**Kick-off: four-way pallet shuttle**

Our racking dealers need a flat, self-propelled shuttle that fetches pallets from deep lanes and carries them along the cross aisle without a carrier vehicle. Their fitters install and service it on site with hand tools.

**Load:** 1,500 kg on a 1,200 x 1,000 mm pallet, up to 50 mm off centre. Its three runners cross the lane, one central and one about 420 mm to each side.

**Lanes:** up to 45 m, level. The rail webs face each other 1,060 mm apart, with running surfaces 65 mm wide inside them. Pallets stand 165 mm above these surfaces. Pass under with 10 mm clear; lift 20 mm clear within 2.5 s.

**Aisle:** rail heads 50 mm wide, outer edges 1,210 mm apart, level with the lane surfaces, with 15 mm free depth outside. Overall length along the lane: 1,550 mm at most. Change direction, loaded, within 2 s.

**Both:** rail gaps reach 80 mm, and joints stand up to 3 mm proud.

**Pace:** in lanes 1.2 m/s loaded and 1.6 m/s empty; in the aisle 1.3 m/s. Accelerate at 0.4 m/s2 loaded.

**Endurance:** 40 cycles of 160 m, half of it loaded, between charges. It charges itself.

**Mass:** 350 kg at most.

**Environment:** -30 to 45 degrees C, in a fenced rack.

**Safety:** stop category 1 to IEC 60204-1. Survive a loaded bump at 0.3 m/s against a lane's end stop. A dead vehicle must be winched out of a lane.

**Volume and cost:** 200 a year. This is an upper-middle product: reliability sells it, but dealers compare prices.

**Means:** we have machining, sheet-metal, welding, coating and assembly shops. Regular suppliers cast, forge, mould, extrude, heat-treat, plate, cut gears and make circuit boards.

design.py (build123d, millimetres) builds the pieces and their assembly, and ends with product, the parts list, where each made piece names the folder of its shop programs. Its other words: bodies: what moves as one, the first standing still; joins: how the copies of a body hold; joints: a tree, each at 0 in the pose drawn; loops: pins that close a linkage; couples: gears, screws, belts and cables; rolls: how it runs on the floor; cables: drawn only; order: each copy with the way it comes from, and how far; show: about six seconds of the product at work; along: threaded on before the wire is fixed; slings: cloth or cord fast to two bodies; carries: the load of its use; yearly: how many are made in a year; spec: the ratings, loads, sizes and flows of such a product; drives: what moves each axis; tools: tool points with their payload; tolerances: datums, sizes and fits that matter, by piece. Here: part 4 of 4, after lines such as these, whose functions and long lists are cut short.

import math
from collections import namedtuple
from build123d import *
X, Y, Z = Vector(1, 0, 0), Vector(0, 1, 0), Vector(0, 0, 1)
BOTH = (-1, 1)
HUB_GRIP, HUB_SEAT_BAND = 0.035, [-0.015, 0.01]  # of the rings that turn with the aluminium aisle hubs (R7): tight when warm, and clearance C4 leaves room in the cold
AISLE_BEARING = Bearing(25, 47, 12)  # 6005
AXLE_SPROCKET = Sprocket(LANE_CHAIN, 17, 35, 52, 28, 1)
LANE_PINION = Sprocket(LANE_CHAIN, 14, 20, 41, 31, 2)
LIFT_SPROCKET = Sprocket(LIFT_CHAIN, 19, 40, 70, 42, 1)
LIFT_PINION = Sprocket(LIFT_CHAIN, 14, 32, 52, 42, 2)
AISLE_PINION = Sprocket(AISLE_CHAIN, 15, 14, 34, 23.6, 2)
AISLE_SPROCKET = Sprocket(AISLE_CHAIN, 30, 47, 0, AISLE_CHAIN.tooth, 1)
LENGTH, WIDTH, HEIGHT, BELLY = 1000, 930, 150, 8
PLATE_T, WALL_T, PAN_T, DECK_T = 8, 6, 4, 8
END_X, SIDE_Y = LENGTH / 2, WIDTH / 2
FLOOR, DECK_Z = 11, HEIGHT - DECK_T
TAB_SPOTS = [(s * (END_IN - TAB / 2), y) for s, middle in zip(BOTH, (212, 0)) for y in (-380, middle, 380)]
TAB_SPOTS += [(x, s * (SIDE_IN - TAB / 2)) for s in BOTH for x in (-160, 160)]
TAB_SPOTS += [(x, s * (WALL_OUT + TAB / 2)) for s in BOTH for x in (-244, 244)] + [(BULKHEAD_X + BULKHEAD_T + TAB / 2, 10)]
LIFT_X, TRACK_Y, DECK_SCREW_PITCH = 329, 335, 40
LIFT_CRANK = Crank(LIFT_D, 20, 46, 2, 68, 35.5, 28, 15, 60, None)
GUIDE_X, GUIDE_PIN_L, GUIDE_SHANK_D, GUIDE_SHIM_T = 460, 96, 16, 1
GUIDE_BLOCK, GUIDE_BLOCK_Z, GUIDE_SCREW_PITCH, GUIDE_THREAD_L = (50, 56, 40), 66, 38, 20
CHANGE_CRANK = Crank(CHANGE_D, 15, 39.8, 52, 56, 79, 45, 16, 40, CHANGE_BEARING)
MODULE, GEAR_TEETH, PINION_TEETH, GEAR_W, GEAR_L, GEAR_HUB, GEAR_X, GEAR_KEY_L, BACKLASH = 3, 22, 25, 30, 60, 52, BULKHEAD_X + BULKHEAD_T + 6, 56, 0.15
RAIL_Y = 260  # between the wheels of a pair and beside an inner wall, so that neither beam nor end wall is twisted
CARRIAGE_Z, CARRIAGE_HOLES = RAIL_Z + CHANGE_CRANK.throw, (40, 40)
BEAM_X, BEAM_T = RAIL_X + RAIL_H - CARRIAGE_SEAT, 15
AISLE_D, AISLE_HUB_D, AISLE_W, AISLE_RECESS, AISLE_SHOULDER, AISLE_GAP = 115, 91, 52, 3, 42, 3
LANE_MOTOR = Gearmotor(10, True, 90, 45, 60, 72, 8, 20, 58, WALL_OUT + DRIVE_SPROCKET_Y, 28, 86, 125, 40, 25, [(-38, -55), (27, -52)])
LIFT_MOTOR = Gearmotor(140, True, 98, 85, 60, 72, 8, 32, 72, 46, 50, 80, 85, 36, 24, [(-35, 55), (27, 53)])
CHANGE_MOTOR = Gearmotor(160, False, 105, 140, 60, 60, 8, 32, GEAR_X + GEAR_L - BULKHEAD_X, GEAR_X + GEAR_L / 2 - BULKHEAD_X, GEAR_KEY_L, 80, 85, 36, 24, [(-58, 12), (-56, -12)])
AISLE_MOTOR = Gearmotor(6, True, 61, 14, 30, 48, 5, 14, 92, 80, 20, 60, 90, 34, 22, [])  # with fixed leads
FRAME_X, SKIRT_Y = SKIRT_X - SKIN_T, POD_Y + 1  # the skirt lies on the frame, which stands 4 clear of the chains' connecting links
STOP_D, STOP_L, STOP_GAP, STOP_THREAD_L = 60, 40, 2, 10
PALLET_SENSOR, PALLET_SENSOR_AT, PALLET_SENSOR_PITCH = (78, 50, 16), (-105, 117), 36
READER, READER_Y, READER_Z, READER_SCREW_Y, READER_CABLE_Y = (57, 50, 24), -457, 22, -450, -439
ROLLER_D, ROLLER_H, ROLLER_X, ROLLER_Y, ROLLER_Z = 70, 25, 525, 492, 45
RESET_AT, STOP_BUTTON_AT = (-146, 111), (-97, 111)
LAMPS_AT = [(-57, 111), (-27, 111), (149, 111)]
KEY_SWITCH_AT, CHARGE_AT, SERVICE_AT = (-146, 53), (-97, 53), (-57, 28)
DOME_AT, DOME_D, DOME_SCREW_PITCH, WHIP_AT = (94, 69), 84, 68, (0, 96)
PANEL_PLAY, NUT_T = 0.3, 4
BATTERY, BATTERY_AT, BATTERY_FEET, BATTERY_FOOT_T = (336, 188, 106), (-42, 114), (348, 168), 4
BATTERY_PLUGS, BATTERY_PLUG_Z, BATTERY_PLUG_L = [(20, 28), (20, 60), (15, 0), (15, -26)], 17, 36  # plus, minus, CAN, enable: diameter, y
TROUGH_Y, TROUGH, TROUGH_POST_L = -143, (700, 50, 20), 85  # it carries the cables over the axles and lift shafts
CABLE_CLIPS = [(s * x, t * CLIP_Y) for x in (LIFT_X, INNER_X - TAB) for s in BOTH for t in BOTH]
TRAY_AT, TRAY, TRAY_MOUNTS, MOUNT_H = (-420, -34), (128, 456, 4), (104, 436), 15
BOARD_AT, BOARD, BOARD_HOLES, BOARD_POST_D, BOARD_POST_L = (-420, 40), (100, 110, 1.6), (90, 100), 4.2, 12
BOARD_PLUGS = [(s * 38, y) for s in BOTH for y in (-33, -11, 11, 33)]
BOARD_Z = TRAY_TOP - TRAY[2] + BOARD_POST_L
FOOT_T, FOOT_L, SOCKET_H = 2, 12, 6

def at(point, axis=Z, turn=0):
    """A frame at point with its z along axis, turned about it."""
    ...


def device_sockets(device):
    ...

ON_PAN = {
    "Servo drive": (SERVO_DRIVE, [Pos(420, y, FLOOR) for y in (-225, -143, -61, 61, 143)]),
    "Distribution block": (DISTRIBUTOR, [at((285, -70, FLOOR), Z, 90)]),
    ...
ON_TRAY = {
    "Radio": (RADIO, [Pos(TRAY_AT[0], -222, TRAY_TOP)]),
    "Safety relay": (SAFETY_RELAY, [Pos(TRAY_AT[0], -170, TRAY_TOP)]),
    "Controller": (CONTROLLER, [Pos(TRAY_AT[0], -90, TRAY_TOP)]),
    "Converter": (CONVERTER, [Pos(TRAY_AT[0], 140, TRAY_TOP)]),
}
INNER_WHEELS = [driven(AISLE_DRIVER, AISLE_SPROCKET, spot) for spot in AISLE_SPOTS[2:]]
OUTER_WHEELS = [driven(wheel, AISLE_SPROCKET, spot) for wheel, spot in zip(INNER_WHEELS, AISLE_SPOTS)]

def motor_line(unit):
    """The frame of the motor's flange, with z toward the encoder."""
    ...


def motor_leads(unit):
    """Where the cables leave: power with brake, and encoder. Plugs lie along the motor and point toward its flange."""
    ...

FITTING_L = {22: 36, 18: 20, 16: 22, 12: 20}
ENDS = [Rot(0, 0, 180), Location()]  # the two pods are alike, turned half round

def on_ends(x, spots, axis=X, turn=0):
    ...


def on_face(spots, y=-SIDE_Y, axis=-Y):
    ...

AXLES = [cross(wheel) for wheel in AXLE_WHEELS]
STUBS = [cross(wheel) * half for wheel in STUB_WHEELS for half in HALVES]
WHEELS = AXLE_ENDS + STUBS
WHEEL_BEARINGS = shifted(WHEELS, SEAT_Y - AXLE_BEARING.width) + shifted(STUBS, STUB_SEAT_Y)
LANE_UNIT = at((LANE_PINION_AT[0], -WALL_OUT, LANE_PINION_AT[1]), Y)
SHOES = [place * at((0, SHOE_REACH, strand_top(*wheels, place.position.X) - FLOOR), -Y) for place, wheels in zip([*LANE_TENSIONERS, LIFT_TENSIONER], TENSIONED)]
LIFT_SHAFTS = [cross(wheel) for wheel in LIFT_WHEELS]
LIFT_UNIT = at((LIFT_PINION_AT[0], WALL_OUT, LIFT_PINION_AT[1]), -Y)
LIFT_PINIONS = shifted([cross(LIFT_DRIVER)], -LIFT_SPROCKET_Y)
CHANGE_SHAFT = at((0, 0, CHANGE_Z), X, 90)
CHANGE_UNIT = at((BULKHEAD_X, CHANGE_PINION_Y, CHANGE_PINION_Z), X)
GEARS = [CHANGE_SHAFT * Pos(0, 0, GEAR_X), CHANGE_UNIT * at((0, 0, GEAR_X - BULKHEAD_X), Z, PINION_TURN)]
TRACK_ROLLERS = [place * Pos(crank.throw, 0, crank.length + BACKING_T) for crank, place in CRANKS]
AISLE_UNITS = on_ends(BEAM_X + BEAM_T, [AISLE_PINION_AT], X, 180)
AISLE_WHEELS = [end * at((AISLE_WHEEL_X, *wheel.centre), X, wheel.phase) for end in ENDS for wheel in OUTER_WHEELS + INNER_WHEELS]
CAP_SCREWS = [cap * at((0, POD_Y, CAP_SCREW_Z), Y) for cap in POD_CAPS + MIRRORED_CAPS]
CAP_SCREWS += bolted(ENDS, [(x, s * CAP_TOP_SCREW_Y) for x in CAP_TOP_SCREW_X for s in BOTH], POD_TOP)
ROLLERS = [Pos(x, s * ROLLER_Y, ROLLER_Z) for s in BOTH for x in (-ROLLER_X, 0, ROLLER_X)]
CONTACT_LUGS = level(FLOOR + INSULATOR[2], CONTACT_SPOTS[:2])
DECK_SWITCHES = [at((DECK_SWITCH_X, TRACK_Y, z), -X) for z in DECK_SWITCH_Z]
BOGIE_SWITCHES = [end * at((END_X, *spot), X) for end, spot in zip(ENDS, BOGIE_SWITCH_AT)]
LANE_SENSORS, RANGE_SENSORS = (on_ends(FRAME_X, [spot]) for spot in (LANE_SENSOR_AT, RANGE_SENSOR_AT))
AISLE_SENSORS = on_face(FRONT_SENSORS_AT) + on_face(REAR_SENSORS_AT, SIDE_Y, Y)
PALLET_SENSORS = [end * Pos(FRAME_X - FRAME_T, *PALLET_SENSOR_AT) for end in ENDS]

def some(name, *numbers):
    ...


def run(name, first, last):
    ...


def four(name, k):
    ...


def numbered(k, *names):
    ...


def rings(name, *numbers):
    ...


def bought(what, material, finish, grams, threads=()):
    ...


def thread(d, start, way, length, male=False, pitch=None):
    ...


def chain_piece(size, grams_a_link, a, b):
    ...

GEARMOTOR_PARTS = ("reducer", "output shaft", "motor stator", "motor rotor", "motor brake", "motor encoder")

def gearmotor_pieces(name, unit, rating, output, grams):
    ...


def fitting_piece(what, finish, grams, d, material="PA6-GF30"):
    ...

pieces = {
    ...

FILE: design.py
    "Near pair chain": chain_piece("06B-1", 3.9, INNER_WHEELS[0], OUTER_WHEELS[0]),
    "Far pair chain": chain_piece("06B-1", 3.9, INNER_WHEELS[1], OUTER_WHEELS[1]),
    **gearmotor_pieces("Lane", LANE_MOTOR, "1200 W, 3.8 N m, 9.5 N m peak", "100 N m and 3 kN radial", (3900, 350, 2600, 900, 700, 300)),
    **gearmotor_pieces("Lift", LIFT_MOTOR, "750 W, 2.4 N m", "310 N m and 9 kN radial, on taper rollers", (7000, 1000, 1700, 650, 600, 290)),
    **gearmotor_pieces("Changeover", CHANGE_MOTOR, "750 W, 2.4 N m", "330 N m and 9 kN radial, on taper rollers", (7000, 930, 1700, 650, 600, 290)),
    **gearmotor_pieces("Aisle", AISLE_MOTOR, "600 W, 1.9 N m, 4.8 N m peak", "40 N m and 1.5 kN radial", (1300, 110, 1100, 400, 400, 90)),
    **{f"{name} grommet": bought(f"self-adhesive grommet edging strip for a wall of {wall} mm", "rubber EPDM", "black rubber", grams)
       for name, wall, grams in (("End", PLATE_T, 7), ("Wall", WALL_T, 6), ("Beam", BEAM_T, 9))},
    "Deck bellows": bought("folding bellows 982 x 912 of coated polyester fabric, 12 high when shut and 70 when open, with hook-and-loop tape on top", "fabric", "black fabric", 380),
    "Cable clip": bought("self-adhesive cable clip for a bundle of 24 x 13", "PA66", "white plastic", 2),
    "Hole plug": bought("ribbed hole plug for 50 mm", "LDPE", "grey plastic", 6),
    "Rubber stop": bought("rubber buffer 60 x 40 with one tapped hole M10, 50 J in 17 mm", "rubber NR", "black rubber", 180, [thread(10, (0, 0, 0), Z, STOP_THREAD_L)]),
    "Tray mount": bought("rubber mount 15 x 15, tapped M4 x 5 at both ends", "rubber NR", "black rubber", 7, [thread(4, (0, 0, 0), Z, 5), thread(4, (0, 0, MOUNT_H), -Z, 5)]),
    "Trough post": bought(f"hexagon pillar M4 x {TROUGH_POST_L}, tapped at both ends", "steel", "zinc steel", 35, [thread(4, (0, 0, 0), Z, 10), thread(4, (0, 0, TROUGH_POST_L), -Z, 10)]),
    "Reset button": fitting_piece("push button 22 mm, 24 V 2 A", "#6b6b66 plastic", 30, 22),
    "Stop button": fitting_piece("emergency stop button 22 mm, two break contacts, 24 V 2 A", "#e3141c plastic", 45, 22),
    "Lamp": fitting_piece("LED pilot lamp 16 mm, red, 24 V 0.5 W", "#c8321a plastic", 12, 16),
    "Key switch": fitting_piece("key switch 22 mm, on and off, 60 V 2 A", "white plastic", 45, 22),
    "Charging socket": fitting_piece("two-pole panel socket 22 mm, 60 V 16 A", "white plastic", 35, 22),
    "Aisle sensor": fitting_piece("laser distance sensor M22, 0.03 to 6 m, 24 V 1 W", "#85857f plastic", 40, 22),
    "Range sensor": fitting_piece("laser distance sensor M18 with a swivel head, 0.03 to 6 m, 24 V 1 W", "nickel", 45, 18, "brass"),
    "Service socket": fitting_piece("M12 Ethernet panel socket", "nickel", 25, 16, "brass"),
    "Dome antenna": fitting_piece("Wi-Fi dome antenna, 2.4 and 5 GHz", "#6e6c68 plastic", 110, 16),
    "Stub antenna": fitting_piece("Wi-Fi angled stub antenna", "#7d786c plastic", 15, 12),
    "Lane sensor": fitting_piece("ultrasonic distance sensor M18, 24 V 1 W", "nickel", 40, 18, "brass"),
    "Deck switch": fitting_piece("inductive proximity sensor M12 x 40, 4 mm range, 24 V 0.3 W", "nickel", 25, 12, "brass"),
    "Bogie switch": fitting_piece("inductive proximity sensor M12 x 55, 4 mm range, 24 V 0.3 W", "nickel", 30, 12, "brass"),
    "Pallet sensor": bought("infrared distance sensor, 24 V 1.5 W", "ABS", "#2458a6 plastic", 80, [thread(4, (0, s * PALLET_SENSOR_PITCH / 2, 0), -X, 9) for s in BOTH]),
    "Code reader": bought("optical position code sensor, 24 V 3 W", "aluminium", "#e0141e paint", 120),
    **{f"Panel nut M{d}": bought(f"panel nut M{d} x 1", "brass", "nickel", 5, [thread(d, (0, 0, 0), Z, NUT_T, pitch=1)]) for d in FITTING_L},
    "Battery": bought("lithium iron phosphate battery 48 V 25 Ah, 100 A peak, with BMS protection, thermistor, heating, enable input and an 80 A fuse inside", "aluminium", "#27549c paint", 11500),
    "Roller bush": bought("spacer 12 x 8.2 x 10", "steel", "zinc steel", 5),
    "Contact sleeve": bought("spacer 8 x 5.5 x 8", "brass", "brass", 2),
    "Precharge resistor": bought("aluminium-housed wirewound resistor 47 ohm, rated 25 W", "aluminium", "brass", 14),
    "Contact lug": bought("crimp ring terminal 10 mm2 M5", "copper", "tin", 5),
    "Servo drive": bought("servo drive 20 to 60 V, 35 A, 80 A peak, CANopen, with two-channel safe torque off, quick stop input and a separately fed brake output", "aluminium", "#30343a paint", 420),
    "Distribution block": bought("fused distribution terminal block 58 V 125 A: permanent, switched and minus bars, nine blade fuses", "PA6 V0", "#c9c9c2 plastic", 480),
    "Contactor": bought("DC contactor 60 V 100 A, coil 24 V 4 W with suppressor and mirror contact", "PBT-GF30 V0", "black plastic", 300),
    "Precharge relay": bought("DC relay 60 V 10 A, coil 24 V 1 W, with guided contacts", "PBT-GF30 V0", "black plastic", 70),
    "Brake chopper": bought("brake chopper module 57 V 40 A with its resistor, for 5 kJ a stop", "aluminium", "aluminium", 260),
    "Heater": bought("PTC cabinet heater 24 V 20 W with thermostat and thermal fuse", "aluminium", "aluminium", 180),
    "Radio": bought("Wi-Fi client module 24 V 4 W", "aluminium", "#3c6e71 paint", 180),
    "Safety relay": bought("two-channel safety relay 24 V 3 W with instant and timed outputs and a feedback loop", "PC V0", "#e8c51a plastic", 170),
    "Controller": bought("compact PLC 24 V 6 W with CANopen, Ethernet and RS-485", "PC-ABS V0", "#5b6670 plastic", 380),
    "Converter": bought("DC-DC converter 30 to 60 V in, 24 V 100 W out, with enable input", "aluminium", "aluminium", 320),
}

bodies, joints, couples, loops, joins = {"chassis": []}, [], [], [], []
SIDES, FACES = ("left", "right"), ("front", "rear")
BOGIE_CHAINS = ("Near pair chain", "Long aisle chain", "Aisle chain", "Far pair chain")


def hinge(name, members, place, axis, on="chassis", joint=None, **more):
    bodies[name] = members
    joints.append({"name": joint or name, "type": "hinge", "on": on, "moves": name, "at": list(place.position), "axis": list(axis), **more})


def slide(name, members, point, axis, stroke):
    bodies[name] = members
    joints.append({"name": name, "type": "slide", "on": "chassis", "moves": name, "at": list(point), "axis": list(axis), "range": [0, stroke]})


def join(how, firsts, seconds):
    joins.extend([a, b, how] for a, b in zip(firsts, seconds, strict=True))


def chain_couple(follows, drive, follower, driver, chain, ratio=1):
    couples.append({"follows": follows, "drive": drive, "ratio": ratio, "between": [follower, driver], "belt": chain})


def gearmotor(label, name, k, unit, place, axis, carries, on="chassis"):
    """The output shaft with what it carries, and the rotor that follows it."""
    line = place * motor_line(unit)
    hinge(f"{label} output", [f"{name} output shaft-{k}", *carries], place, axis, on)
    hinge(f"{label} rotor", [f"{name} motor rotor-{k}"], line, -line.z_axis.direction, on)
    couples.append({"follows": f"{label} rotor", "drive": f"{label} output", "ratio": unit.ratio, "between": [f"{name} motor rotor-{k}", f"{name} output shaft-{k}"], "unit": True})


def wheel_end(k):
    return numbered(k, "Wheel bearing inner ring", "Wheel spacer", "Wheel key", "Lane hub", "Lane tyre", "Wheel cap", "Wheel screw", "Axle sprocket", "Axle key", "Lane set screw")


def twice(names):
    return [name for name in names for _ in BOTH]


# Screws without a lock nut go in with a removable threadlocker, which isn't listed as a join
# Chassis: MAG fillet welds
join("weld", twice(["Front plate-1", "Rear plate-1", "Front wall-1", "Rear wall-1", "Bulkhead-1"]), 4 * run("End wall", 1, 2) + ["Front wall-1", "Rear wall-1"])
join("weld", run("Pan tab", 1, 15), some("End wall", 1, 1, 1, 2, 2, 2) + twice(["Front plate-1", "Rear plate-1", "Front wall-1", "Rear wall-1"]) + ["Bulkhead-1"])
join("weld", run("Pan tab", 16, 31), twice(twice(["Front plate-1", "Rear plate-1", *run("End wall", 1, 2)])))
LUGS = [*run("Upper corner lug", 1, 4), *run("Lower corner lug", 1, 4), *run("Upper middle lug", 1, 2), *run("Lower middle lug", 1, 2)]
join("weld", LUGS, 6 * ["Front plate-1", "Rear plate-1"])
join("weld", run("Cover bracket", 1, 4), twice(run("End wall", 1, 2)))
join("weld", run("Tow boss", 1, 4), twice(run("Pod frame", 1, 2)))
join("snap", run("Hole plug", 1, 2), twice(["Rear plate-1"]))
join("press", run("Stop stud", 1, 4), twice(run("Pod frame", 1, 2)))
join("press", run("Board standoff", 1, 4), 4 * ["Control tray-1"])
GROMMETS = [*run("End grommet", 1, 2), *run("Wall grommet", 1, 4)]
join("glue", GROMMETS + run("Beam grommet", 1, 2), run("End wall", 1, 2) + twice(["Front wall-1", "Rear wall-1"]) + run("Bogie beam", 1, 2))
join("glue", run("Cable clip", 1, len(CABLE_CLIPS)), len(CABLE_CLIPS) * ["Belly pan-1"])
LEDGES = run("Side ledge", 1, 2) + run("End ledge", 1, 2)
join("glue", 4 * ["Deck bellows-1"], LEDGES)  # by its self-adhesive lower collar
join("glue", run("Sensor window", 1, 2), run("Pod cover", 1, 2))  # by an elastic tape, which takes up the acrylic's growth and isn't drawn

# Lane travel: the pinion drives both through axles, and each through axle drives two stub axles
for i, side in enumerate(SIDES):
    axle = "lane travel" if i else "left axle"
    hinge(f"{side} axle", [f"Through axle-{i + 1}", *wheel_end(2 * i + 1), *wheel_end(2 * i + 2), *numbered(9 + i, "Axle sprocket", "Axle key", "Lane set screw")], AXLES[i], Y, joint=axle)
    for j, face in enumerate(FACES):
        k = 2 * i + j + 1
        hinge(f"{side} {face} wheel", [f"Stub axle-{k}", f"Bearing spacer-{k}", *wheel_end(k + 4), f"Wheel bearing inner ring-{k + 8}"], WHEEL_BEARINGS[k + 3], Y)
        chain_couple(f"{side} {face} wheel", axle, f"Axle sprocket-{k + 4}", f"Axle sprocket-{k}", f"{side.title()} pair chain-{j + 1}")
chain_couple("lane output", "lane travel", "Lane pinion-1", "Axle sprocket-10", "Short lane chain-1", AXLE_SPROCKET.teeth / LANE_PINION.teeth)
chain_couple("left axle", "lane output", "Axle sprocket-9", "Lane pinion-1", "Long lane chain-1", LANE_PINION.teeth / AXLE_SPROCKET.teeth)
gearmotor("lane", "Lane", 1, LANE_MOTOR, LANE_UNIT, Y, ["Lane pinion-1", "Lane set screw-11"])
join("press", run("Wheel bearing outer ring", 1, 12), run("Axle housing", 1, 4) + 2 * run("Stub housing", 1, 4))
join("press", run("Wheel bearing inner ring", 1, 12), twice(run("Through axle", 1, 2)) + 2 * run("Stub axle", 1, 4))
join("overmould", run("Lane tyre", 1, 8) + run("Aisle tyre", 1, 8), run("Lane hub", 1, 8) + run("Aisle hub", 1, 8))
for k, place in enumerate(ROLLERS, 1):
    hinge(f"guide roller {k}", [f"Guide roller-{k}", *some("Guide bearing outer ring", 2 * k - 1, 2 * k)], place, Z)
join("press", run("Guide bearing outer ring", 1, 12), twice(run("Guide roller", 1, 6)))
join("press", run("Guide bearing inner ring", 1, 12), [f"Roller sleeve-{k + upper}" for k in range(1, 7) for upper in (0, 6)])

# Deck lift: half a turn of the two crank shafts, from dead centre to dead centre. This way round, the tensioner is on the slack strand.
for i, side in enumerate(SIDES):
    cranks = [name for k in (2 * i + 1, 2 * i + 2) for name in numbered(k, "Lift crank", "Lift cross pin", "Lift bearing inner ring", "Backing ring", "Track roller inner ring", "Crank circlip")]
    hinge(f"{side} lift shaft", numbered(i + 1, "Lift shaft", "Lift key", "Lift sprocket", "Lift set screw") + cranks, LIFT_SHAFTS[i], -Y,
          **({"joint": "deck lift", "range": [0, 180]} if i else {}))
chain_couple("lift output", "deck lift", "Lift pinion-1", "Lift sprocket-2", "Short lift chain-1", LIFT_SPROCKET.teeth / LIFT_PINION.teeth)
chain_couple("left lift shaft", "lift output", "Lift sprocket-1", "Lift pinion-1", "Long lift chain-1", LIFT_PINION.teeth / LIFT_SPROCKET.teeth)
gearmotor("lift", "Lift", 1, LIFT_MOTOR, LIFT_UNIT, -Y, ["Lift pinion-1", "Lift set screw-3"])
slide("deck", ["Deck plate-1", *run("Deck bar", 1, 2), *run("Deck tube", 1, 5), *run("Roller track", 1, 4), *run("Guide pin", 1, 4), *run("Track screw", 1, 8), *run("Deck screw", 1, 12)],
      (GUIDE_X, TRACK_Y, GUIDE_BLOCK_Z), Z, 2 * LIFT_CRANK.throw)
loops.append({"between": ["deck", "track roller 4"], "type": "slot", "at": list(TRACK_ROLLERS[3].position), "axis": list(Y), "along": list(X)})
join("weld", twice(run("Deck tube", 1, 5)), 5 * run("Deck bar", 1, 2))
join("press", run("Guide pin", 1, 4), some("Deck bar", 2, 1, 1, 2))
join("press", run("Guide bush", 1, 4), run("Guide block", 1, 4))
join("press", rings("Lift bearing", 1, 2, 3, 4), run("Lift housing", 1, 4) + twice(run("Lift shaft", 1, 2)))
join("press", run("Lift cross pin", 1, 4) + run("Changeover cross pin", 1, 2), run("Lift crank", 1, 4) + run("Changeover crank", 1, 2))
join("press", run("Track roller inner ring", 1, 6), run("Lift crank", 1, 4) + run("Changeover crank", 1, 2))

# Changeover: half a turn pushes both bogies down. This way round, the tooth force relieves the middle bush.
hinge("changeover shaft", ["Changeover shaft-1", "Changeover gear-1", "Gear key-1", "Gear set screw-1", *run("Changeover crank", 1, 2), *run("Changeover cross pin", 1, 2), *run("Journal ring", 1, 2),
                           *run("Changeover bearing inner ring", 1, 2), *run("Journal circlip", 1, 2), *run("Backing ring", 5, 6), *run("Track roller inner ring", 5, 6), *run("Crank circlip", 5, 6)],
      CHANGE_SHAFT, -X, joint="changeover", range=[0, 180])
couples.append({"follows": "changeover output", "drive": "changeover", "ratio": -GEAR_TEETH / PINION_TEETH, "between": ["Changeover pinion-1", "Changeover gear-1"]})
gearmotor("changeover", "Changeover", 1, CHANGE_MOTOR, CHANGE_UNIT, -X, ["Changeover pinion-1", "Gear set screw-2"])
join("press", ["Bulkhead bush-1", *rings("Changeover bearing", 1, 2)], ["Bulkhead-1", *run("Changeover block", 1, 2), *run("Changeover crank", 1, 2)])
join("press", run("Block dowel", 1, 4), twice(run("Changeover block", 1, 2)))
join("press", run("Rail dowel", 1, 8), twice(run("Profile rail", 1, 4)))
for k, (place, shaft) in enumerate(zip(TRACK_ROLLERS, twice(["left lift shaft", "right lift shaft", "changeover shaft"])), 1):
    hinge(f"track roller {k}", [f"Track roller outer ring-{k}"], place, place.z_axis.direction, shaft)

# Aisle travel: the pinion drives both inner wheels, and each of them its outer neighbour, so all eight wheels pull and brake
for i, side in enumerate(SIDES):
    k, bogie, travel, output = i + 1, f"{side} bogie", f"aisle travel {side}", f"{side} aisle output"
    slide(bogie, [*numbered(k, "Bogie beam", "Beam grommet", *BOGIE_CHAINS, "Aisle reducer", "Aisle motor stator", "Aisle motor brake", "Aisle motor encoder"),
                  *[name for part in ("Wheel pin", "Wheel pin washer", "Wheel pin nut", "Aisle spacer", "Wheel pin circlip", "Aisle reducer screw") for name in four(part, k)],
                  *run("Carriage", 2 * k - 1, 2 * k), *run("Carriage screw", 8 * k - 7, 8 * k), *run("Aisle bearing inner ring", 8 * k - 7, 8 * k)],
          (ENDS[i] * Pos(END_X + 11, RAIL_Y, CARRIAGE_Z)).position, -Z, 2 * CHANGE_CRANK.throw)
    loops.append({"between": [bogie, f"track roller {5 + i}"], "type": "slot", "at": list(TRACK_ROLLERS[4 + i].position), "axis": list(X), "along": list(Y)})
    wheels = {"aisle": [*numbered(k, "Wheel flange", "Short carrier", "Aisle sprocket"), *four("Flange screw", k)],
              "far": [f"Wheel flange-{k + 2}", f"Long carrier-{k}", f"Aisle sprocket-{k + 6}", *four("Sprocket screw", k)],
              **{name: [*some("Sprocket carrier", n, n + 4), *some("Aisle sprocket", n + 2, n + 8), *four("Sprocket screw", n + 2)] for name, n in (("first inner", k), ("second inner", k + 2))}}
    for n, (name, extra) in enumerate(wheels.items(), 4 * k - 3):
        hinge(f"{side} {name} wheel", [*numbered(n, "Aisle hub", "Aisle tyre"), *some("Aisle bearing outer ring", 2 * n - 1, 2 * n), *extra], AISLE_WHEELS[n - 1], -X, bogie,
              joint=travel if name == "aisle" else None)
    chain_couple(f"{side} first inner wheel", travel, *some("Aisle sprocket", k + 2, k), f"Near pair chain-{k}")
    chain_couple(output, f"{side} first inner wheel", f"Aisle pinion-{k}", f"Aisle sprocket-{k + 8}", f"Aisle chain-{k}", AISLE_SPROCKET.teeth / AISLE_PINION.teeth)
    chain_couple(f"{side} second inner wheel", output, f"Aisle sprocket-{k + 4}", f"Aisle pinion-{k}", f"Long aisle chain-{k}", AISLE_PINION.teeth / AISLE_SPROCKET.teeth)
    chain_couple(f"{side} far wheel", f"{side} second inner wheel", *some("Aisle sprocket", k + 6, k + 10), f"Far pair chain-{k}")
    gearmotor(f"{side} aisle", "Aisle", k, AISLE_MOTOR, AISLE_UNITS[i], -X, numbered(k, "Aisle pinion", "Aisle set screw"), bogie)
join("press", run("Aisle bearing outer ring", 1, 16), twice(run("Aisle hub", 1, 8)))


# ---- Order of assembly
def put(names, *moves):
    """A step; the moves lead from the copies' place outward."""
    step = {"put": [names] if isinstance(names, str) else names}
    if len(moves) == 1:
        return {**step, "from": list(moves[0].normalized()), "travel": moves[0].length}
    return {**step, "path": [list(move) for move in moves]} if moves else step


def group(name, steps, *moves):
    return [{"group": name, "steps": steps}, put("@" + name, *moves)]


def opened(*names):
    """Chains are laid in open and closed by their link; edging is cut to length and bent into its window"""
    return [{"put": [name], "in_place": "opened"} for name in names]


def unit_of(name, k=1):
    return [f"{name} {part}-{k}" for part in GEARMOTOR_PARTS]


ABOVE = Z * 160
CORNERS = [(2 * i + j + 1, X * s, Y * t) for i, s in enumerate(BOTH) for j, t in enumerate(BOTH)]  # number, outward along the lane and across it


def weld_chassis():
    return [put("Front wall-1"), put("Bulkhead-1", Y * 30), put("Rear wall-1", Y * 30), put("End wall-1", X * -30), put("End wall-2", X * 30), put("Front plate-1", Y * -30), put("Rear plate-1", Y * 30),
            put(run("Pan tab", 1, 15), Z * -30), put(LUGS[::2], Y * -60), put(LUGS[1::2], Y * 60), put(run("Pan tab", 16, 31) + run("Cover bracket", 1, 4), Z * 50), *opened(*GROMMETS)]


def fit_rails(k, out):
    pair = (2 * k - 1, 2 * k)
    return [put(some("Profile rail", *pair) + some("Carriage", *pair), out * 60), put(run("Rail screw", 6 * k - 5, 6 * k), out * -30, ABOVE),
            put(four("Rail dowel", k), out * -40, ABOVE), put(f"Bogie switch-{k}", out * 60), put(f"Panel nut M12-{k + 1}", out * -25, ABOVE)]


def fit_changeover():
    """The plain shaft passes only the gear and the bush; each crank brings its own bearing and block."""
    steps = [put("Bulkhead bush-1", X * 30, ABOVE), put(unit_of("Changeover"), X * -85, ABOVE), put(run("Bulkhead screw", 1, 4), X * 40, ABOVE),
             put("Changeover pinion-1", X * 70, ABOVE), put("Changeover gear-1", X * 70, ABOVE),
             put("Changeover shaft-1", X * 1100), {**put("Gear key-1", Z * 60), "aside": {"Changeover gear-1": [70, 0, 0]}},
             *[put(f"Gear set screw-{k}", gear.x_axis.direction * 80) for k, gear in enumerate(GEARS, 1)]]
    for k, out in ((1, -X), (2, X)):
        crank = [put(f"Changeover block-{k}"), put(rings("Changeover bearing", k), out * 30), put(f"Journal ring-{k}", out * 30), put(f"Changeover crank-{k}", out * 90),
                 put(f"Journal circlip-{k}", out * -70), put(f"Backing ring-{4 + k}", out * 40), put(rings("Track roller", 4 + k), out * 40), put(f"Crank circlip-{4 + k}", out * 20)]
        steps += [*group(f"changeover crank {k}", crank, out * 90), put(some("Block dowel", 2 * k - 1, 2 * k), out * 70), put(run("Block screw", 4 * k - 3, 4 * k), out * 70),
                  put(f"Changeover cross pin-{k}", Z * 80)]
    return steps


def fit_lift():
    steps = []
    for k, _, out in CORNERS:
        steps += [put(f"Lift housing-{k}", out * -15, ABOVE), put(run("Lift housing screw", 4 * k - 3, 4 * k), out * 30, ABOVE)]
    for k, shaft in enumerate(LIFT_SHAFTS, 1):
        key = shaft.x_axis.direction
        steps += [put(f"Lift sprocket-{k}", ABOVE), *group(f"lift shaft {k}", [put(f"Lift shaft-{k}"), put(f"Lift key-{k}", key * 20)], Y * 820), put(f"Lift set screw-{k}", key * 20, ABOVE)]
    for k, _, out in CORNERS:
        steps += [put(rings("Lift bearing", k), out * 55, ABOVE), put(f"Lift crank-{k}", out * 40, ABOVE), put(f"Lift cross pin-{k}", ABOVE),
                  put(f"Backing ring-{k}", out * 35, ABOVE), put(rings("Track roller", k), out * 35, ABOVE), put(f"Crank circlip-{k}", out * 15, ABOVE)]
    return steps + [put(run("Hole plug", 1, 2), Y * 30), put(unit_of("Lift"), Y * (LIFT_MOTOR.reach + 0.5), ABOVE), put("Nut plate-2", X * -80, ABOVE),
                    put(four("Reducer screw", 2), Y * 115, ABOVE), put("Lift pinion-1", Y * -50, ABOVE), put("Lift set screw-3", LIFT_PINIONS[0].x_axis.direction * 90)]


def fit_lane_drive():
    steps = []
    for k, _, out in CORNERS:
        key = STUBS[k - 1].x_axis.direction
        stub = [put(f"Stub axle-{k}"), put(rings("Wheel bearing", k + 8), out * 120), put(f"Bearing spacer-{k}", out * 120), put(f"Stub housing-{k}", out * 120), put(rings("Wheel bearing", k + 4), out * 80),
                put(f"Axle key-{k + 4}", key * 50), put(f"Axle sprocket-{k + 4}", out * -40), put(f"Lane set screw-{k + 4}", key * 50)]
        steps += [*group(f"stub axle {k}", stub, out * -60, ABOVE), put(f"Axle housing-{k}", out * -35, ABOVE),
                  put(run("Housing screw", 4 * k - 3, 4 * k) + run("Housing screw", 4 * k + 13, 4 * k + 16), out * 40)]
    for k, axle in enumerate(AXLES, 1):  # the bare axle takes its sprockets one at a time, and each is then pushed over its key
        key, numbers = axle.x_axis.direction, (2 * k - 1, 2 * k, 8 + k)
        steps += [put(f"Axle sprocket-{8 + k}", ABOVE), put(f"Through axle-{k}", Y * -1060),
                  *[{**put(f"Axle sprocket-{n}", ABOVE), "aside": {f"Through axle-{k}": list(Y * 145 * way)}} for n, way in zip(numbers, (1, -1))],
                  *[{**put(f"Axle key-{n}", key * 90), "aside": {f"Axle sprocket-{n}": list(Y * 32 * way)}} for n, way in zip(numbers, (1, -1, 1))],
                  put(some("Lane set screw", *numbers), key * 90)]
    steps += [put(rings("Wheel bearing", k), out * 80) for k, _, out in CORNERS]
    return steps + [put(unit_of("Lane"), Y * -62, ABOVE), put("Nut plate-1", X * -80, ABOVE), put(four("Reducer screw", 1), Y * -115, ABOVE),
                    put("Lane pinion-1", Y * 45, ABOVE), put("Lane set screw-11", Z * 90), *opened("Long lane chain-1", "Short lane chain-1", "Long lift chain-1", "Short lift chain-1")]


def fit_wheels():
    steps = []
    for k, place in enumerate(WHEELS, 1):
        out, key = place.z_axis.direction, place.x_axis.direction
        steps += [put(f"Wheel spacer-{k}", out * 60), put(f"Wheel key-{k}", key * 80),
                  *group(f"lane wheel {k}", [put(f"Lane hub-{k}"), {"put": [f"Lane tyre-{k}"], "in_place": "poured"}], out * 60), put(f"Wheel cap-{k}", out * 20), put(f"Wheel screw-{k}", out * 40)]
    for k, place in enumerate(ROLLERS, 1):
        roller = [put(f"Guide roller-{k}")]
        for n, sleeve, out in ((2 * k - 1, k, -Z), (2 * k, k + 6, Z)):  # a bearing takes its sleeve with the inner ring on the anvil, and is then pressed in by its outer ring
            roller += group(f"guide bearing {n}", [put(rings("Guide bearing", n)), put(f"Roller sleeve-{sleeve}", out * 40)], out * 30)
        steps += group(f"guide roller {k}", roller, Y * math.copysign(80, place.position.Y))
    return steps + [put(run("Roller bush", 1, 6), Z * 120), put(run("Roller screw", 1, 6), Z * 120)]


def fit_bogie(k, out):
    """The chains are tightened by pushing the inner pins outward, then the outer ones; a spanner reaches their nuts from above, behind the beam."""
    beam = [put(f"Bogie beam-{k}"), *opened(f"Beam grommet-{k}"), put(four("Wheel pin", k), out * 50), put(four("Wheel pin washer", k), out * -40), put(four("Wheel pin nut", k), out * -40),
            put(unit_of("Aisle", k), out * 110), put(four("Aisle reducer screw", k), out * 120)]
    steps = [*group(f"bogie {k}", beam, out * 80), put(run("Carriage screw", 8 * k - 7, 8 * k), out * 130)]
    for n in range(4 * k - 3, 4 * k + 1):
        steps += group(f"aisle wheel {n}", [put(f"Aisle hub-{n}"), {"put": [f"Aisle tyre-{n}"], "in_place": "poured"}, put(rings("Aisle bearing", 2 * n - 1), out * -25),
                                            put(f"Aisle spacer-{n}", out * 50), put(rings("Aisle bearing", 2 * n), out * 25)], out * 110)
    layers = [four("Wheel pin circlip", k), some("Wheel flange", k, k + 2), [*numbered(k, "Short carrier", "Long carrier"), *some("Sprocket carrier", k, k + 2)],
              some("Aisle sprocket", k, k + 2, k + 4), some("Sprocket carrier", k + 4, k + 6), some("Aisle sprocket", k + 6, k + 8, k + 10),
              four("Flange screw", k) + [name for n in (k, k + 2, k + 4) for name in four("Sprocket screw", n)], f"Aisle pinion-{k}"]
    return steps + [*[put(layer, out * 70) for layer in layers], put(f"Aisle set screw-{k}", Z * 80), *opened(*numbered(k, *BOGIE_CHAINS))]


def fit_pod(k, out):
    pair = (2 * k - 1, 2 * k)
    frame = [put(f"Pod frame-{k}"), put(some("Tow boss", *pair), out * 30), put(some("Stop stud", *pair), out * -180),
             put(some("Rubber stop", *pair) + numbered(k, "Lane sensor", "Range sensor"), out * 50),
             put(some("Panel nut M18", k, k + 2), out * -180), put(f"Pallet sensor-{k}", Z * 40), put(some("Sensor screw", *pair), out * 20)]
    steps = [*group(f"pod frame {k}", frame, out * 170), put(four("Frame screw", k), out * 210), put(f"Code reader-{k}", out * 80), put(some("Reader screw", *pair), out * 80),
             put(numbered(k, "Pod cap", "Mirrored pod cap"), Z * 120), put(four("Pod cap screw", k + 1), Z * 20)]
    steps += [put(f"Pod cap screw-{n}", CAP_SCREWS[n - 1].z_axis.direction * 20, ABOVE) for n in (k, k + 2)]
    return steps + [*group(f"pod cover {k}", [put(f"Pod cover-{k}"), put(f"Sensor window-{k}", Z * 10)], out * 200),
                    put(four("Cover screw", k), out * 20), put(some("Cover screw", 2 * k + 7, 2 * k + 8), Z * 20)]


def fit_electrics():
    contacts = [put("Contact insulator-1"), put(run("Contact sleeve", 1, 4), Z * 20), put(run("Charging contact", 1, 2), Z * -10), put(run("Contact screw", 1, 4), Z * -30),
                put(run("Contact lug", 1, 2) + run("Contact washer", 1, 2), Z * 20), put(run("Contact nut", 1, 4), Z * 25)]
    switches = [put("Switch bracket-1"), put(run("Deck switch", 1, 2), X * -30), put(run("Panel nut M12", 4, 5), X * 40)]
    tray = [put("Control tray-1"), put(run("Board standoff", 1, 4), Z * -20), put("Interface board-1", Z * 20), put(run("Board screw", 1, 4), Z * 20),
            put(numbered(1, *ON_TRAY), Z * 50), put(run("Tray screw", 1, 8), Z * 60)]
    pan = [put("Belly pan-1"), *group("contacts", contacts, Z * 30), put(run("Insulator screw", 1, 4), Z * 30), *group("deck switches", switches, Z * 30),
           put(run("Bracket washer", 1, 2), ABOVE), put(run("Bracket screw", 1, 2), ABOVE),
           put([*run("Servo drive", 1, 5), *run("Contactor", 1, 2), *numbered(1, "Chain guard", "Chain slide", "Distribution block", "Precharge relay", "Precharge resistor", "Brake chopper", "Heater")], ABOVE),
           put(run("Floor screw", 1, 26) + run("Slide screw", 1, 2), ABOVE),
           put(run("Tray mount", 1, 4) + run("Trough post", 1, 2) + run("Cable clip", 1, len(CABLE_CLIPS)), ABOVE), put(run("Post screw", 1, 6), Z * -20),
           *group("control tray", tray, ABOVE), put(run("Tray screw", 9, 12), ABOVE),
           put("Battery-1", ABOVE), put(run("Battery screw", 1, 4), ABOVE)]
    fittings = [*numbered(1, "Reset button", "Stop button", "Key switch", "Charging socket", "Service socket", "Dome antenna", "Stub antenna"), *run("Lamp", 1, 3), *run("Aisle sensor", 1, 2)]
    return [put(fittings, Y * -70), put(run("Dome screw", 1, 2), Y * -40), put([*run("Panel nut M22", 1, 6), *run("Panel nut M16", 1, 5), "Panel nut M12-1"], Y * 40, ABOVE),
            put(run("Aisle sensor", 3, 4), Y * 70), put(run("Panel nut M22", 7, 8), Y * -40, ABOVE),
            *group("belly pan", pan, -ABOVE), put(run("Pan screw", 1, 15), Z * -20), put("Cable trough-1", ABOVE), put(run("Trough screw", 1, 2), ABOVE)]


def fit_shoe(k, bracket, *moves):
    pair, toward_chain = (2 * k - 1, 2 * k), SHOES[k - 1].z_axis.direction
    return group(f"tensioner {k}", [put(bracket), put(some("Shoe post", *pair), toward_chain * 30), put(f"Chain shoe-{k}", toward_chain * 20),
                                    put(some("Tensioner screw", *pair), toward_chain * 40), put(some("Tensioner nut", *pair), toward_chain * -30)], *moves)


def fit_lift_tensioner():
    return [*fit_shoe(6, "Lift tensioner bracket-1", ABOVE), put(run("Bracket washer", 3, 4), ABOVE), put(run("Bracket screw", 3, 4), ABOVE)]


def fit_tensioners(*numbers):
    """Each comes down beside its chain, is pushed over it, and is screwed from under the pan."""
    steps = []
    for k in numbers:
        last = len(TAB_SPOTS) + 2 * k
        steps += [*fit_shoe(k, f"Tensioner bracket-{k}", Z * 3, SHOES[k - 1].z_axis.direction * -22, ABOVE), put(some("Pan screw", last - 1, last), Z * -20)]
    return steps


def fit_deck_frame():
    """The guide blocks come in on their pins and are tightened there, while their screws are still open; each track is held as it is screwed on."""
    frame = [put("Deck bar-1"), put(run("Deck tube", 1, 5), Y * 30), put("Deck bar-2", Y * 30), put(run("Guide pin", 1, 4), Z * -40)]
    for n in range(1, 5):
        frame += group(f"guide block {n}", [put(f"Guide block-{n}"), put(f"Guide bush-{n}", Z * 40)], Z * -100)
    steps = [*group("deck frame", frame, ABOVE), put(run("Guide shim", 1, 4), ABOVE), put(run("Guide screw", 1, 4), X * -70), put(run("Guide screw", 5, 8), X * 70)]
    for (k, _, out), first in zip(CORNERS, (1, 2, 5, 6)):
        steps += [put(f"Roller track-{k}", out * 26, ABOVE), put(some("Track screw", first, first + 2), Z * 60)]
    return steps + opened(*run("Left pair chain", 1, 2), *run("Right pair chain", 1, 2))


# ---- Harness
def plug(place, body="chassis"):
    return body, place.position, place.z_axis.direction


def port(name, socket_number, k=0):
    device, places = {**ON_PAN, **ON_TRAY}[name]
    return plug(places[k] * Pos(device_sockets(device)[socket_number]) * Pos(0, 0, SOCKET_H))


def board_port(number):
    return plug(Pos(*BOARD_AT, BOARD_Z + BOARD[2]) * Pos(BOARD_PLUGS[number - 1]))


def tail(place, d):
    return plug(place * at((0, 0, -FITTING_L[d]), -Z))


def panel(spot, d=22):
    return tail(on_face([spot])[0], d)


def barrel(lug):
    return plug(lug * at((21, 0, 4.5), X))


MOTORS = [(LANE_MOTOR, LANE_UNIT, "chassis"), (AISLE_MOTOR, AISLE_UNITS[0], "left bogie"), (CHANGE_MOTOR, CHANGE_UNIT, "chassis"),
          (AISLE_MOTOR, AISLE_UNITS[1], "right bogie"), (LIFT_MOTOR, LIFT_UNIT, "chassis")]  # in the order of their drives


def motor_port(k, socket_number):
    unit, place, body = MOTORS[k]
    return plug(place * motor_leads(unit)[socket_number], body)


def battery_port(number):
    return plug(Pos(*BATTERY_AT, FLOOR) * at((BATTERY[0] / 2 + BATTERY_PLUG_L, BATTERY_PLUGS[number][1], BATTERY_PLUG_Z), X))


def pallet_port(k):
    return plug(PALLET_SENSORS[k] * at((-PALLET_SENSOR[0] / 2, PALLET_SENSOR[1] / 2, 0), Y))


def reader_port(k):
    return plug(on_ends(END_X, [(READER_CABLE_Y, READER_Z)], -X)[k])


def cable(kind, start, end, way, bend=3):
    """way: the straight length out of the first plug, the corners, and the straight length into the last. bend: the radius, in diameters."""
    d, finish = kind
    corners = [start[1], start[1] + start[2] * way[0], *map(Vector, way[1:-1]), end[1] + end[2] * way[-1], end[1]]
    through = [start]
    for before, corner, after in zip(corners, corners[1:], corners[2:]):
        arrive, leave = (corner - before).normalized(), (after - corner).normalized()
        tangent = bend * d * math.tan(math.radians(arrive.get_angle(leave)) / 2)
        body = end[0] if abs(corner.X) > BEAM_X else "chassis"
        through += [(body, corner - arrive * tangent, arrive), (body, corner + leave * tangent, leave)]
    return {"d": d, "finish": finish, "through": [[body, list(point), list(heading)] for body, point, heading in [*through, (end[0], end[1], -end[2])]]}


PLUS, MINUS = (6.5, "red rubber"), (6.5, "black rubber")  # 10 mm2
FEED, POWER, ENCODER = (8, "dark grey rubber"), (8, "orange rubber"), (5, "green rubber")  # 2 x 4 mm2; 3 x 2.5 mm2 with a brake pair; screened pairs
LANE_FEED, LANE_POWER = (10, "dark grey rubber"), (10, "orange rubber")  # 6 mm2 cores
TWIN = (6.5, "blue rubber")  # 2 x 1.5 mm2
BUS, SAFETY, SIGNAL, COAX = (5, "violet rubber"), (5, "yellow rubber"), (3.5, "grey rubber"), (3, "black rubber")
LOOP_BEND = 4  # diameters; the right aisle motor's leads lie in a wide level loop, which takes up the bogie's stroke

# Supply rails
#   48 V permanent: battery of 1.2 kWh (54 to 42 V) behind its own 80 A fuse and BMS switch, which the key switch enables: key off, no lead is live
#                   charged at 25 A from the belly contacts through contactor 1; the controller sends it there at 30 %, after some 50 trips of 160 m
#                   blue twin cables, fused in the block, go to the converter (5 A), the precharge relay (5 A) and the socket (15 A) that wakes and charges a flat battery
#   48 V drives:    through contactor 2; 32 A rated and 80 A peak, as one axis runs at a time. The precharge relay puts its resistor across the contactor for 1 s after a reset
#                   braking charges the battery; the chopper (40 A fuse) takes the 3 kJ of a stop if that is full or cut off
#   24 V control:   converter, 4.2 A; 3.7 A are fused and shared out on the interface board, which makes its own 5 V
# Motors: each has its own drive, a two-core feed fused in the block (40 A lane, 25 A others), an orange cable for phases and brake, and a green one for the encoder
#   drive 1 lane (30 A, 75 A peak), 2 left and 4 right aisle (16 A, 40 A), 3 changeover and 5 lift (20 A, 27 A)
#   the violet bus carries CAN and 24 V for logic from the controller through all five, and CAN on to the battery; the radio's carries Ethernet and 24 V
# Stop circuit, category 1 to IEC 60204-1: both contacts of the stop button, and the reset button, go to the safety relay
#   its yellow cable runs through all five drives with the quick stop, both torque-off channels and the only 24 V that the brakes have
#   at once: quick stop, and word to the controller. After 2 s: torque off, brake supply cut, contactor 2 and precharge relay open
#   the mirror contacts of those two come back in their coils' cables, and a welded one bars the reset
# Controller inputs: four aisle sensors, two each way, which in a lane read the marks in the rail; two each of lane, range and pallet sensors, code readers, deck switches and bogie switches
# Board: J1 24 V in, J2 controller, J3 safety relay and brakes, J4 heater, J5 to J7 lamps, J8 charging contactor
cables = [
    cable(POWER, port("Servo drive", 3, 3), motor_port(3, 0), [44, (439, 136, 78), 35], LOOP_BEND),
    cable(ENCODER, port("Servo drive", 7, 3), motor_port(3, 1), [40, (466, 124, 93), 26], LOOP_BEND),
    cable(POWER, port("Servo drive", 3, 1), motor_port(1, 0), [18, (338, -159, 108), (-427, -156, 106), 20]),
    cable(ENCODER, port("Servo drive", 7, 1), motor_port(1, 1), [11, (363, -154, 102), (-432, -152, 105), 13]),
    cable(LANE_FEED, port("Distribution block", 0), port("Servo drive", 0, 0), [78, 36]),
    cable(FEED, port("Distribution block", 3), port("Servo drive", 0, 1), [50, (353, -113, 109), 37]),
    cable(FEED, port("Distribution block", 4), port("Servo drive", 0, 2), [71, 40]),
    cable(FEED, port("Distribution block", 6), port("Servo drive", 0, 3), [7, (304, 36, 114), 38]),
    cable(FEED, port("Distribution block", 7), port("Servo drive", 0, 4), [53, (341, 50, 104), 17]),
    cable(LANE_POWER, port("Servo drive", 3, 0), motor_port(0, 0), [34, (410, -291, 73), (341, -300, 19), (278, -293, 21), (246, -325, 32), (209, -322, 16), (122, -413, 21), 9]),
    cable(ENCODER, port("Servo drive", 7, 0), motor_port(0, 1), [16, (404, -308, 62), (337, -309, 20), (283, -294, 31), (213, -296, 16), (155, -289, 110), 3]),
    cable(POWER, port("Servo drive", 3, 4), motor_port(4, 0), [30, (412, 292, 73), (352, 297, 17), (254, 302, 26), (204, 311, 17), (150, 393, 16), (-13, 387, 72), 8]),
    cable(ENCODER, port("Servo drive", 7, 4), motor_port(4, 1), [25, (411, 294, 57), (325, 309, 16), (187, 293, 24), (147, 289, 114), 5]),
    cable(POWER, port("Servo drive", 3, 2), motor_port(2, 0), [16, (362, -119, 113), (337, -132, 113), (141, -128, 112), (123, -121, 124), (103, -103, 113), (44, -110, 93), 8]),
    cable(ENCODER, port("Servo drive", 7, 2), motor_port(2, 1), [11, (393, -143, 115), (44, -134, 114), (35, -114, 121), 4]),
    cable(PLUS, battery_port(0), port("Distribution block", 14), [97, 31]),
    cable(MINUS, battery_port(1), port("Distribution block", 15), [7, (285, 109, 45), 30]),
    cable(PLUS, port("Distribution block", 10), port("Contactor", 3, 1), [56, (184, -112, 92), 33]),
    cable(PLUS, port("Contactor", 1, 1), port("Distribution block", 8), [13, (64, -171, 97), 56]),
    cable(PLUS, barrel(CONTACT_LUGS[0]), port("Contactor", 0), [12, (-96, -225, 94), 10]),
    cable(PLUS, port("Contactor", 3), port("Distribution block", 11), [33, (137, -121, 92), 63]),
    cable(MINUS, barrel(CONTACT_LUGS[1]), port("Distribution block", 12), [6, (-139, -166, 28), (-44, -164, 17), (254, -112, 15), (267, -89, 61), 30]),
    cable(TWIN, port("Distribution block", 9), port("Precharge relay", 1), [8, (283, -182, 104), (149, -180, 97), 8]),
    cable(TWIN, port("Precharge relay", 2), port("Precharge resistor", 0), [61, 52]),
    cable(FEED, port("Distribution block", 5), port("Brake chopper", 0), [27, (286, 38, 67), 26]),
    cable(TWIN, port("Distribution block", 1), panel(CHARGE_AT), [40, (323, -213, 107), (426, -288, 58), (347, -314, 15), (256, -295, 34), (220, -297, 19), (149, -382, 39), 51]),
    cable(TWIN, port("Distribution block", 2), port("Converter", 2), [26, (272, -143, 62), (259, -148, 39), (70, -131, 16), (-341, -32, 18), 32]),
    cable(SIGNAL, battery_port(3), panel(KEY_SWITCH_AT), [4, (233, 50, 14), (261, -191, 14), (400, -271, 58), (412, -289, 59), (349, -305, 15), (228, -306, 23), (215, -307, 18), (146, -380, 30), 52]),
    cable(BUS, port("Converter", 0), board_port(1), [20, 13]),
    cable(BUS, board_port(2), port("Controller", 20), [7, (-463, 22, 56), 23]),
    cable(BUS, port("Controller", 3), port("Servo drive", 1, 0), [8, (-344, -148, 108), (358, -154, 109), 11]),
    cable(BUS, port("Servo drive", 5, 0), port("Servo drive", 1, 1), [16, 16]),
    cable(BUS, port("Servo drive", 5, 1), port("Servo drive", 1, 2), [16, 16]),
    cable(BUS, port("Servo drive", 5, 2), port("Servo drive", 1, 3), [16, 16]),
    cable(BUS, port("Servo drive", 5, 3), port("Servo drive", 1, 4), [16, 16]),
    cable(BUS, port("Servo drive", 5, 4), battery_port(2), [23, (334, 138, 38), (265, 120, 48), 48]),
    cable(BUS, port("Controller", 1), port("Radio", 0), [16, 16]),
    cable(BUS, port("Controller", 5), panel(SERVICE_AT, 16), [18, (-406, -292, 57), (-333, -296, 21), (-240, -291, 24), (-135, -367, 14), 8]),
    cable(SAFETY, port("Safety relay", 7), port("Servo drive", 2, 0), [19, (-345, -145, 113), (342, -154, 114), 17]),
    cable(SAFETY, port("Servo drive", 6, 0), port("Servo drive", 2, 1), [16, 16]),
    cable(SAFETY, port("Servo drive", 6, 1), port("Servo drive", 2, 2), [16, 16]),
    cable(SAFETY, port("Servo drive", 6, 2), port("Servo drive", 2, 3), [16, 16]),
    cable(SAFETY, port("Servo drive", 6, 3), port("Servo drive", 2, 4), [16, 16]),
    cable(SIGNAL, board_port(3), port("Safety relay", 4), [8, (-465, 5, 67), 13]),
    cable(SIGNAL, port("Safety relay", 0), panel(STOP_BUTTON_AT), [18, (-406, -296, 53), (-335, -300, 23), (-212, -296, 19), (-186, -373, 66), 18]),
    cable(SIGNAL, port("Safety relay", 1), panel(RESET_AT), [16, (-407, -291, 52), (-335, -299, 18), (-242, -306, 20), (-202, -314, 24), (-190, -369, 72), 6]),
    cable(SIGNAL, port("Safety relay", 2), port("Contactor", 2, 1), [3, (-408, -170, 103), (-17, -172, 101), 6]),
    cable(SIGNAL, port("Safety relay", 3), port("Precharge relay", 0), [8, (-351, -114, 115), (-56, -116, 95), 40]),
    cable(SIGNAL, port("Safety relay", 5), port("Controller", 9), [12, 18]),
    cable(SIGNAL, board_port(4), port("Heater", 0), [13, (-329, 90, 37), 17]),
    cable(SIGNAL, board_port(5), panel(LAMPS_AT[0], 16), [24, (-404, -297, 65), (-340, -304, 17), (-246, -305, 27), (-208, -293, 21), (-178, -381, 87), 8]),
    cable(SIGNAL, board_port(6), panel(LAMPS_AT[1], 16), [37, (-404, -301, 68), (-339, -305, 23), (-265, -297, 26), (-206, -310, 14), (-157, -363, 14), 8]),
    cable(SIGNAL, board_port(7), panel(LAMPS_AT[2], 16), [15, (-397, -147, 71), (-408, -304, 69), (-337, -311, 22), (-257, -299, 29), (-228, -300, 19), (-24, -386, 14), 10]),
    cable(SIGNAL, board_port(8), port("Contactor", 2), [18, (-272, -38, 14), 19]),
    cable(SIGNAL, port("Controller", 13), tail(AISLE_SENSORS[0], 22), [7, (-429, -114, 87), (-417, -290, 55), (-340, -301, 16), (-247, -313, 21), (-207, -307, 19), (-195, -400, 16), (-293, -412, 14), 18]),
    cable(SIGNAL, port("Controller", 2), tail(AISLE_SENSORS[1], 22), [6, (-347, -139, 116), (362, -150, 111), (414, -288, 66), (343, -308, 15), (210, -311, 22), (184, -372, 24), (223, -405, 13), 11]),
    cable(SIGNAL, port("Controller", 21), tail(AISLE_SENSORS[2], 22), [14, (-432, 288, 53), (-331, 302, 17), (-188, 315, 23), (-189, 373, 79), 6]),
    cable(SIGNAL, port("Controller", 22), tail(AISLE_SENSORS[3], 22), [10, (-428, -34, 74), (-432, 286, 58), (-334, 298, 23), (-209, 310, 21), (38, 384, 14), 10]),
    cable(SIGNAL, port("Controller", 8), tail(RANGE_SENSORS[0], 18), [15, (-562, -114, 62), (-585, -97, 103), 46]),
    cable(SIGNAL, port("Controller", 11), tail(RANGE_SENSORS[1], 18), [18, (-347, -127, 104), (361, -145, 107), (476, 111, 50), (562, 117, 68), (586, 98, 104), 46]),
    cable(SIGNAL, port("Controller", 4), tail(LANE_SENSORS[0], 18), [13, (-574, -113, 66), (-598, -100, 108), 38]),
    cable(SIGNAL, port("Controller", 7), tail(LANE_SENSORS[1], 18), [20, (-352, -124, 102), (367, -140, 107), (479, 107, 52), (560, 114, 67), (598, 100, 108), 38]),
    cable(SIGNAL, port("Controller", 12), pallet_port(0), [11, (-479, -106, 73), (-562, -110, 67), (-596, -94, 116), 30]),
    cable(SIGNAL, port("Controller", 15), pallet_port(1), [12, (-360, -135, 110), (339, -150, 106), (471, 100, 57), (562, 110, 69), (596, 94, 116), 30]),
    cable(SIGNAL, port("Controller", 17), reader_port(0), [21, (-428, 290, 56), (-432, 350, 18), (-470, 415, 18), 14]),
    cable(SIGNAL, port("Controller", 6), reader_port(1), [10, (-335, -138, 109), (380, -147, 102), (428, -286, 64), (434, -350, 18), (470, -415, 18), 14]),
    cable(SIGNAL, port("Controller", 19), tail(DECK_SWITCHES[0], 12), [7, (-361, -124, 105), (357, -141, 109), (449, 45, 62), (414, 282, 64), 17]),
    cable(SIGNAL, port("Controller", 23), tail(DECK_SWITCHES[1], 12), [8, (-362, -123, 108), (354, -138, 112), (440, 43, 64), (432, 226, 56), 12]),
    cable(SIGNAL, port("Controller", 16), tail(BOGIE_SWITCHES[0], 12), [10, (-439, 60, 93), 10]),
    cable(SIGNAL, port("Controller", 10), tail(BOGIE_SWITCHES[1], 12), [7, (-340, -136, 115), (420, -145, 110), 14]),
    cable(COAX, port("Radio", 1), panel(DOME_AT, 16), [12, (-404, -297, 60), (-343, -313, 22), (-189, -314, 16), (-39, -361, 16), 16]),
    cable(COAX, port("Radio", 2), panel(WHIP_AT, 12), [14, (-416, -302, 71), (-351, -312, 19), (-207, -312, 21), (-178, -369, 25), 8]),
]

LANE_RATIO = LANE_MOTOR.ratio * AXLE_SPROCKET.teeth / LANE_PINION.teeth
LIFT_RATIO = LIFT_MOTOR.ratio * LIFT_SPROCKET.teeth / LIFT_PINION.teeth
CHANGE_RATIO = CHANGE_MOTOR.ratio * GEAR_TEETH / PINION_TEETH
AISLE_RATIO = AISLE_MOTOR.ratio * AISLE_SPROCKET.teeth / AISLE_PINION.teeth
MOTOR_SPEED, PAYLOAD_KG = 3000 * 6, 1500  # degrees a second; pallet and goods


def drive(joint, name, k, ratio, rated, peak, efficiency):
    return {"joint": joint, "by": [f"{name} motor stator-{k}", f"{name} motor rotor-{k}"], "rated": int(rated * ratio * efficiency), "peak": int(peak * ratio * efficiency),
            "speed": int(MOTOR_SPEED / ratio), "brake": True}

product = {
    "name": "Four-way pallet shuttle",
    "yearly": 200,
    "pieces": pieces,
    "bodies": bodies,
    "joins": joins,
    "joints": joints,
    "loops": loops,
    "couples": couples,
    "slings": [["Deck bellows-1", "chassis", "deck"]],
    "drives": [drive("lane travel", "Lane", 1, LANE_RATIO, 3.8, 9.5, 0.88), drive("deck lift", "Lift", 1, LIFT_RATIO, 2.4, 3.2, 0.8),
               drive("changeover", "Changeover", 1, CHANGE_RATIO, 2.4, 3.2, 0.83), drive("aisle travel left", "Aisle", 1, AISLE_RATIO, 1.9, 4.8, 0.9),
               drive("aisle travel right", "Aisle", 2, AISLE_RATIO, 1.9, 4.8, 0.9)],
    "tools": [{"on": "Deck plate-1", "at": [0, 0, HEIGHT], "payload_kg": PAYLOAD_KG}],
    "carries": [{"on": ["Deck plate-1"], "newtons": round(PAYLOAD_KG * 9.81)}],  # a pallet bears with three runners, which lie over the cross tubes
    "rolls": {"along": list(X), "driven_by": "lane travel",
              "wheels": [["left axle", *run("Lane tyre", 1, 2)], ["lane travel", *run("Lane tyre", 3, 4)],
                         *[[f"{side} {face} wheel", f"Lane tyre-{5 + 2 * i + j}"] for i, side in enumerate(SIDES) for j, face in enumerate(FACES)]]},
    "cables": cables,
    "tolerances": {"together": [["End wall", "Changeover block"]],
                   "Aisle hub": {"features": [{"at": [0, 0, z], "size": HUB_SEAT_BAND} for z in (AISLE_BEARING.width / 2, AISLE_W - AISLE_BEARING.width / 2)]}},
    "order": [*weld_chassis(), *fit_rails(1, -X), *fit_rails(2, X), *fit_lift(), *fit_changeover(), *fit_lane_drive(), *fit_electrics(), *fit_tensioners(1), *fit_lift_tensioner(),
              *fit_deck_frame(), *fit_tensioners(2, 3, 4, 5), *fit_bogie(1, -X), *fit_bogie(2, X), *fit_pod(1, -X), *fit_pod(2, X), *fit_wheels(),
              put(LEDGES, Z * 30), put(run("Ledge screw", 1, 16), Z * 40), put("Deck bellows-1", Z * 30), put("Deck plate-1", Z * 30), put(run("Deck screw", 1, 12), Z * 40)],
    "show": [{"move": {"lane travel": 540}, "seconds": 1},
             {"move": {"deck lift": 180}, "seconds": 2},
             {"move": {"lane travel": 0}, "seconds": 1},
             {"move": {"changeover": 72}, "seconds": 0.8},
             {"move": {"aisle travel left": 540, "aisle travel right": 540}, "seconds": 0.8},
             {"move": {"changeover": 0}, "seconds": 0.8},
             {"move": {"deck lift": 0}, "seconds": 2}],
    "spec": {"size": [2 * (FRAME_X + STOP_L), 2 * ROLLER_Y + ROLLER_D, HEIGHT], "volts": 48, "hot": {"Heater-1": 80},
             "grams": 300000},
}
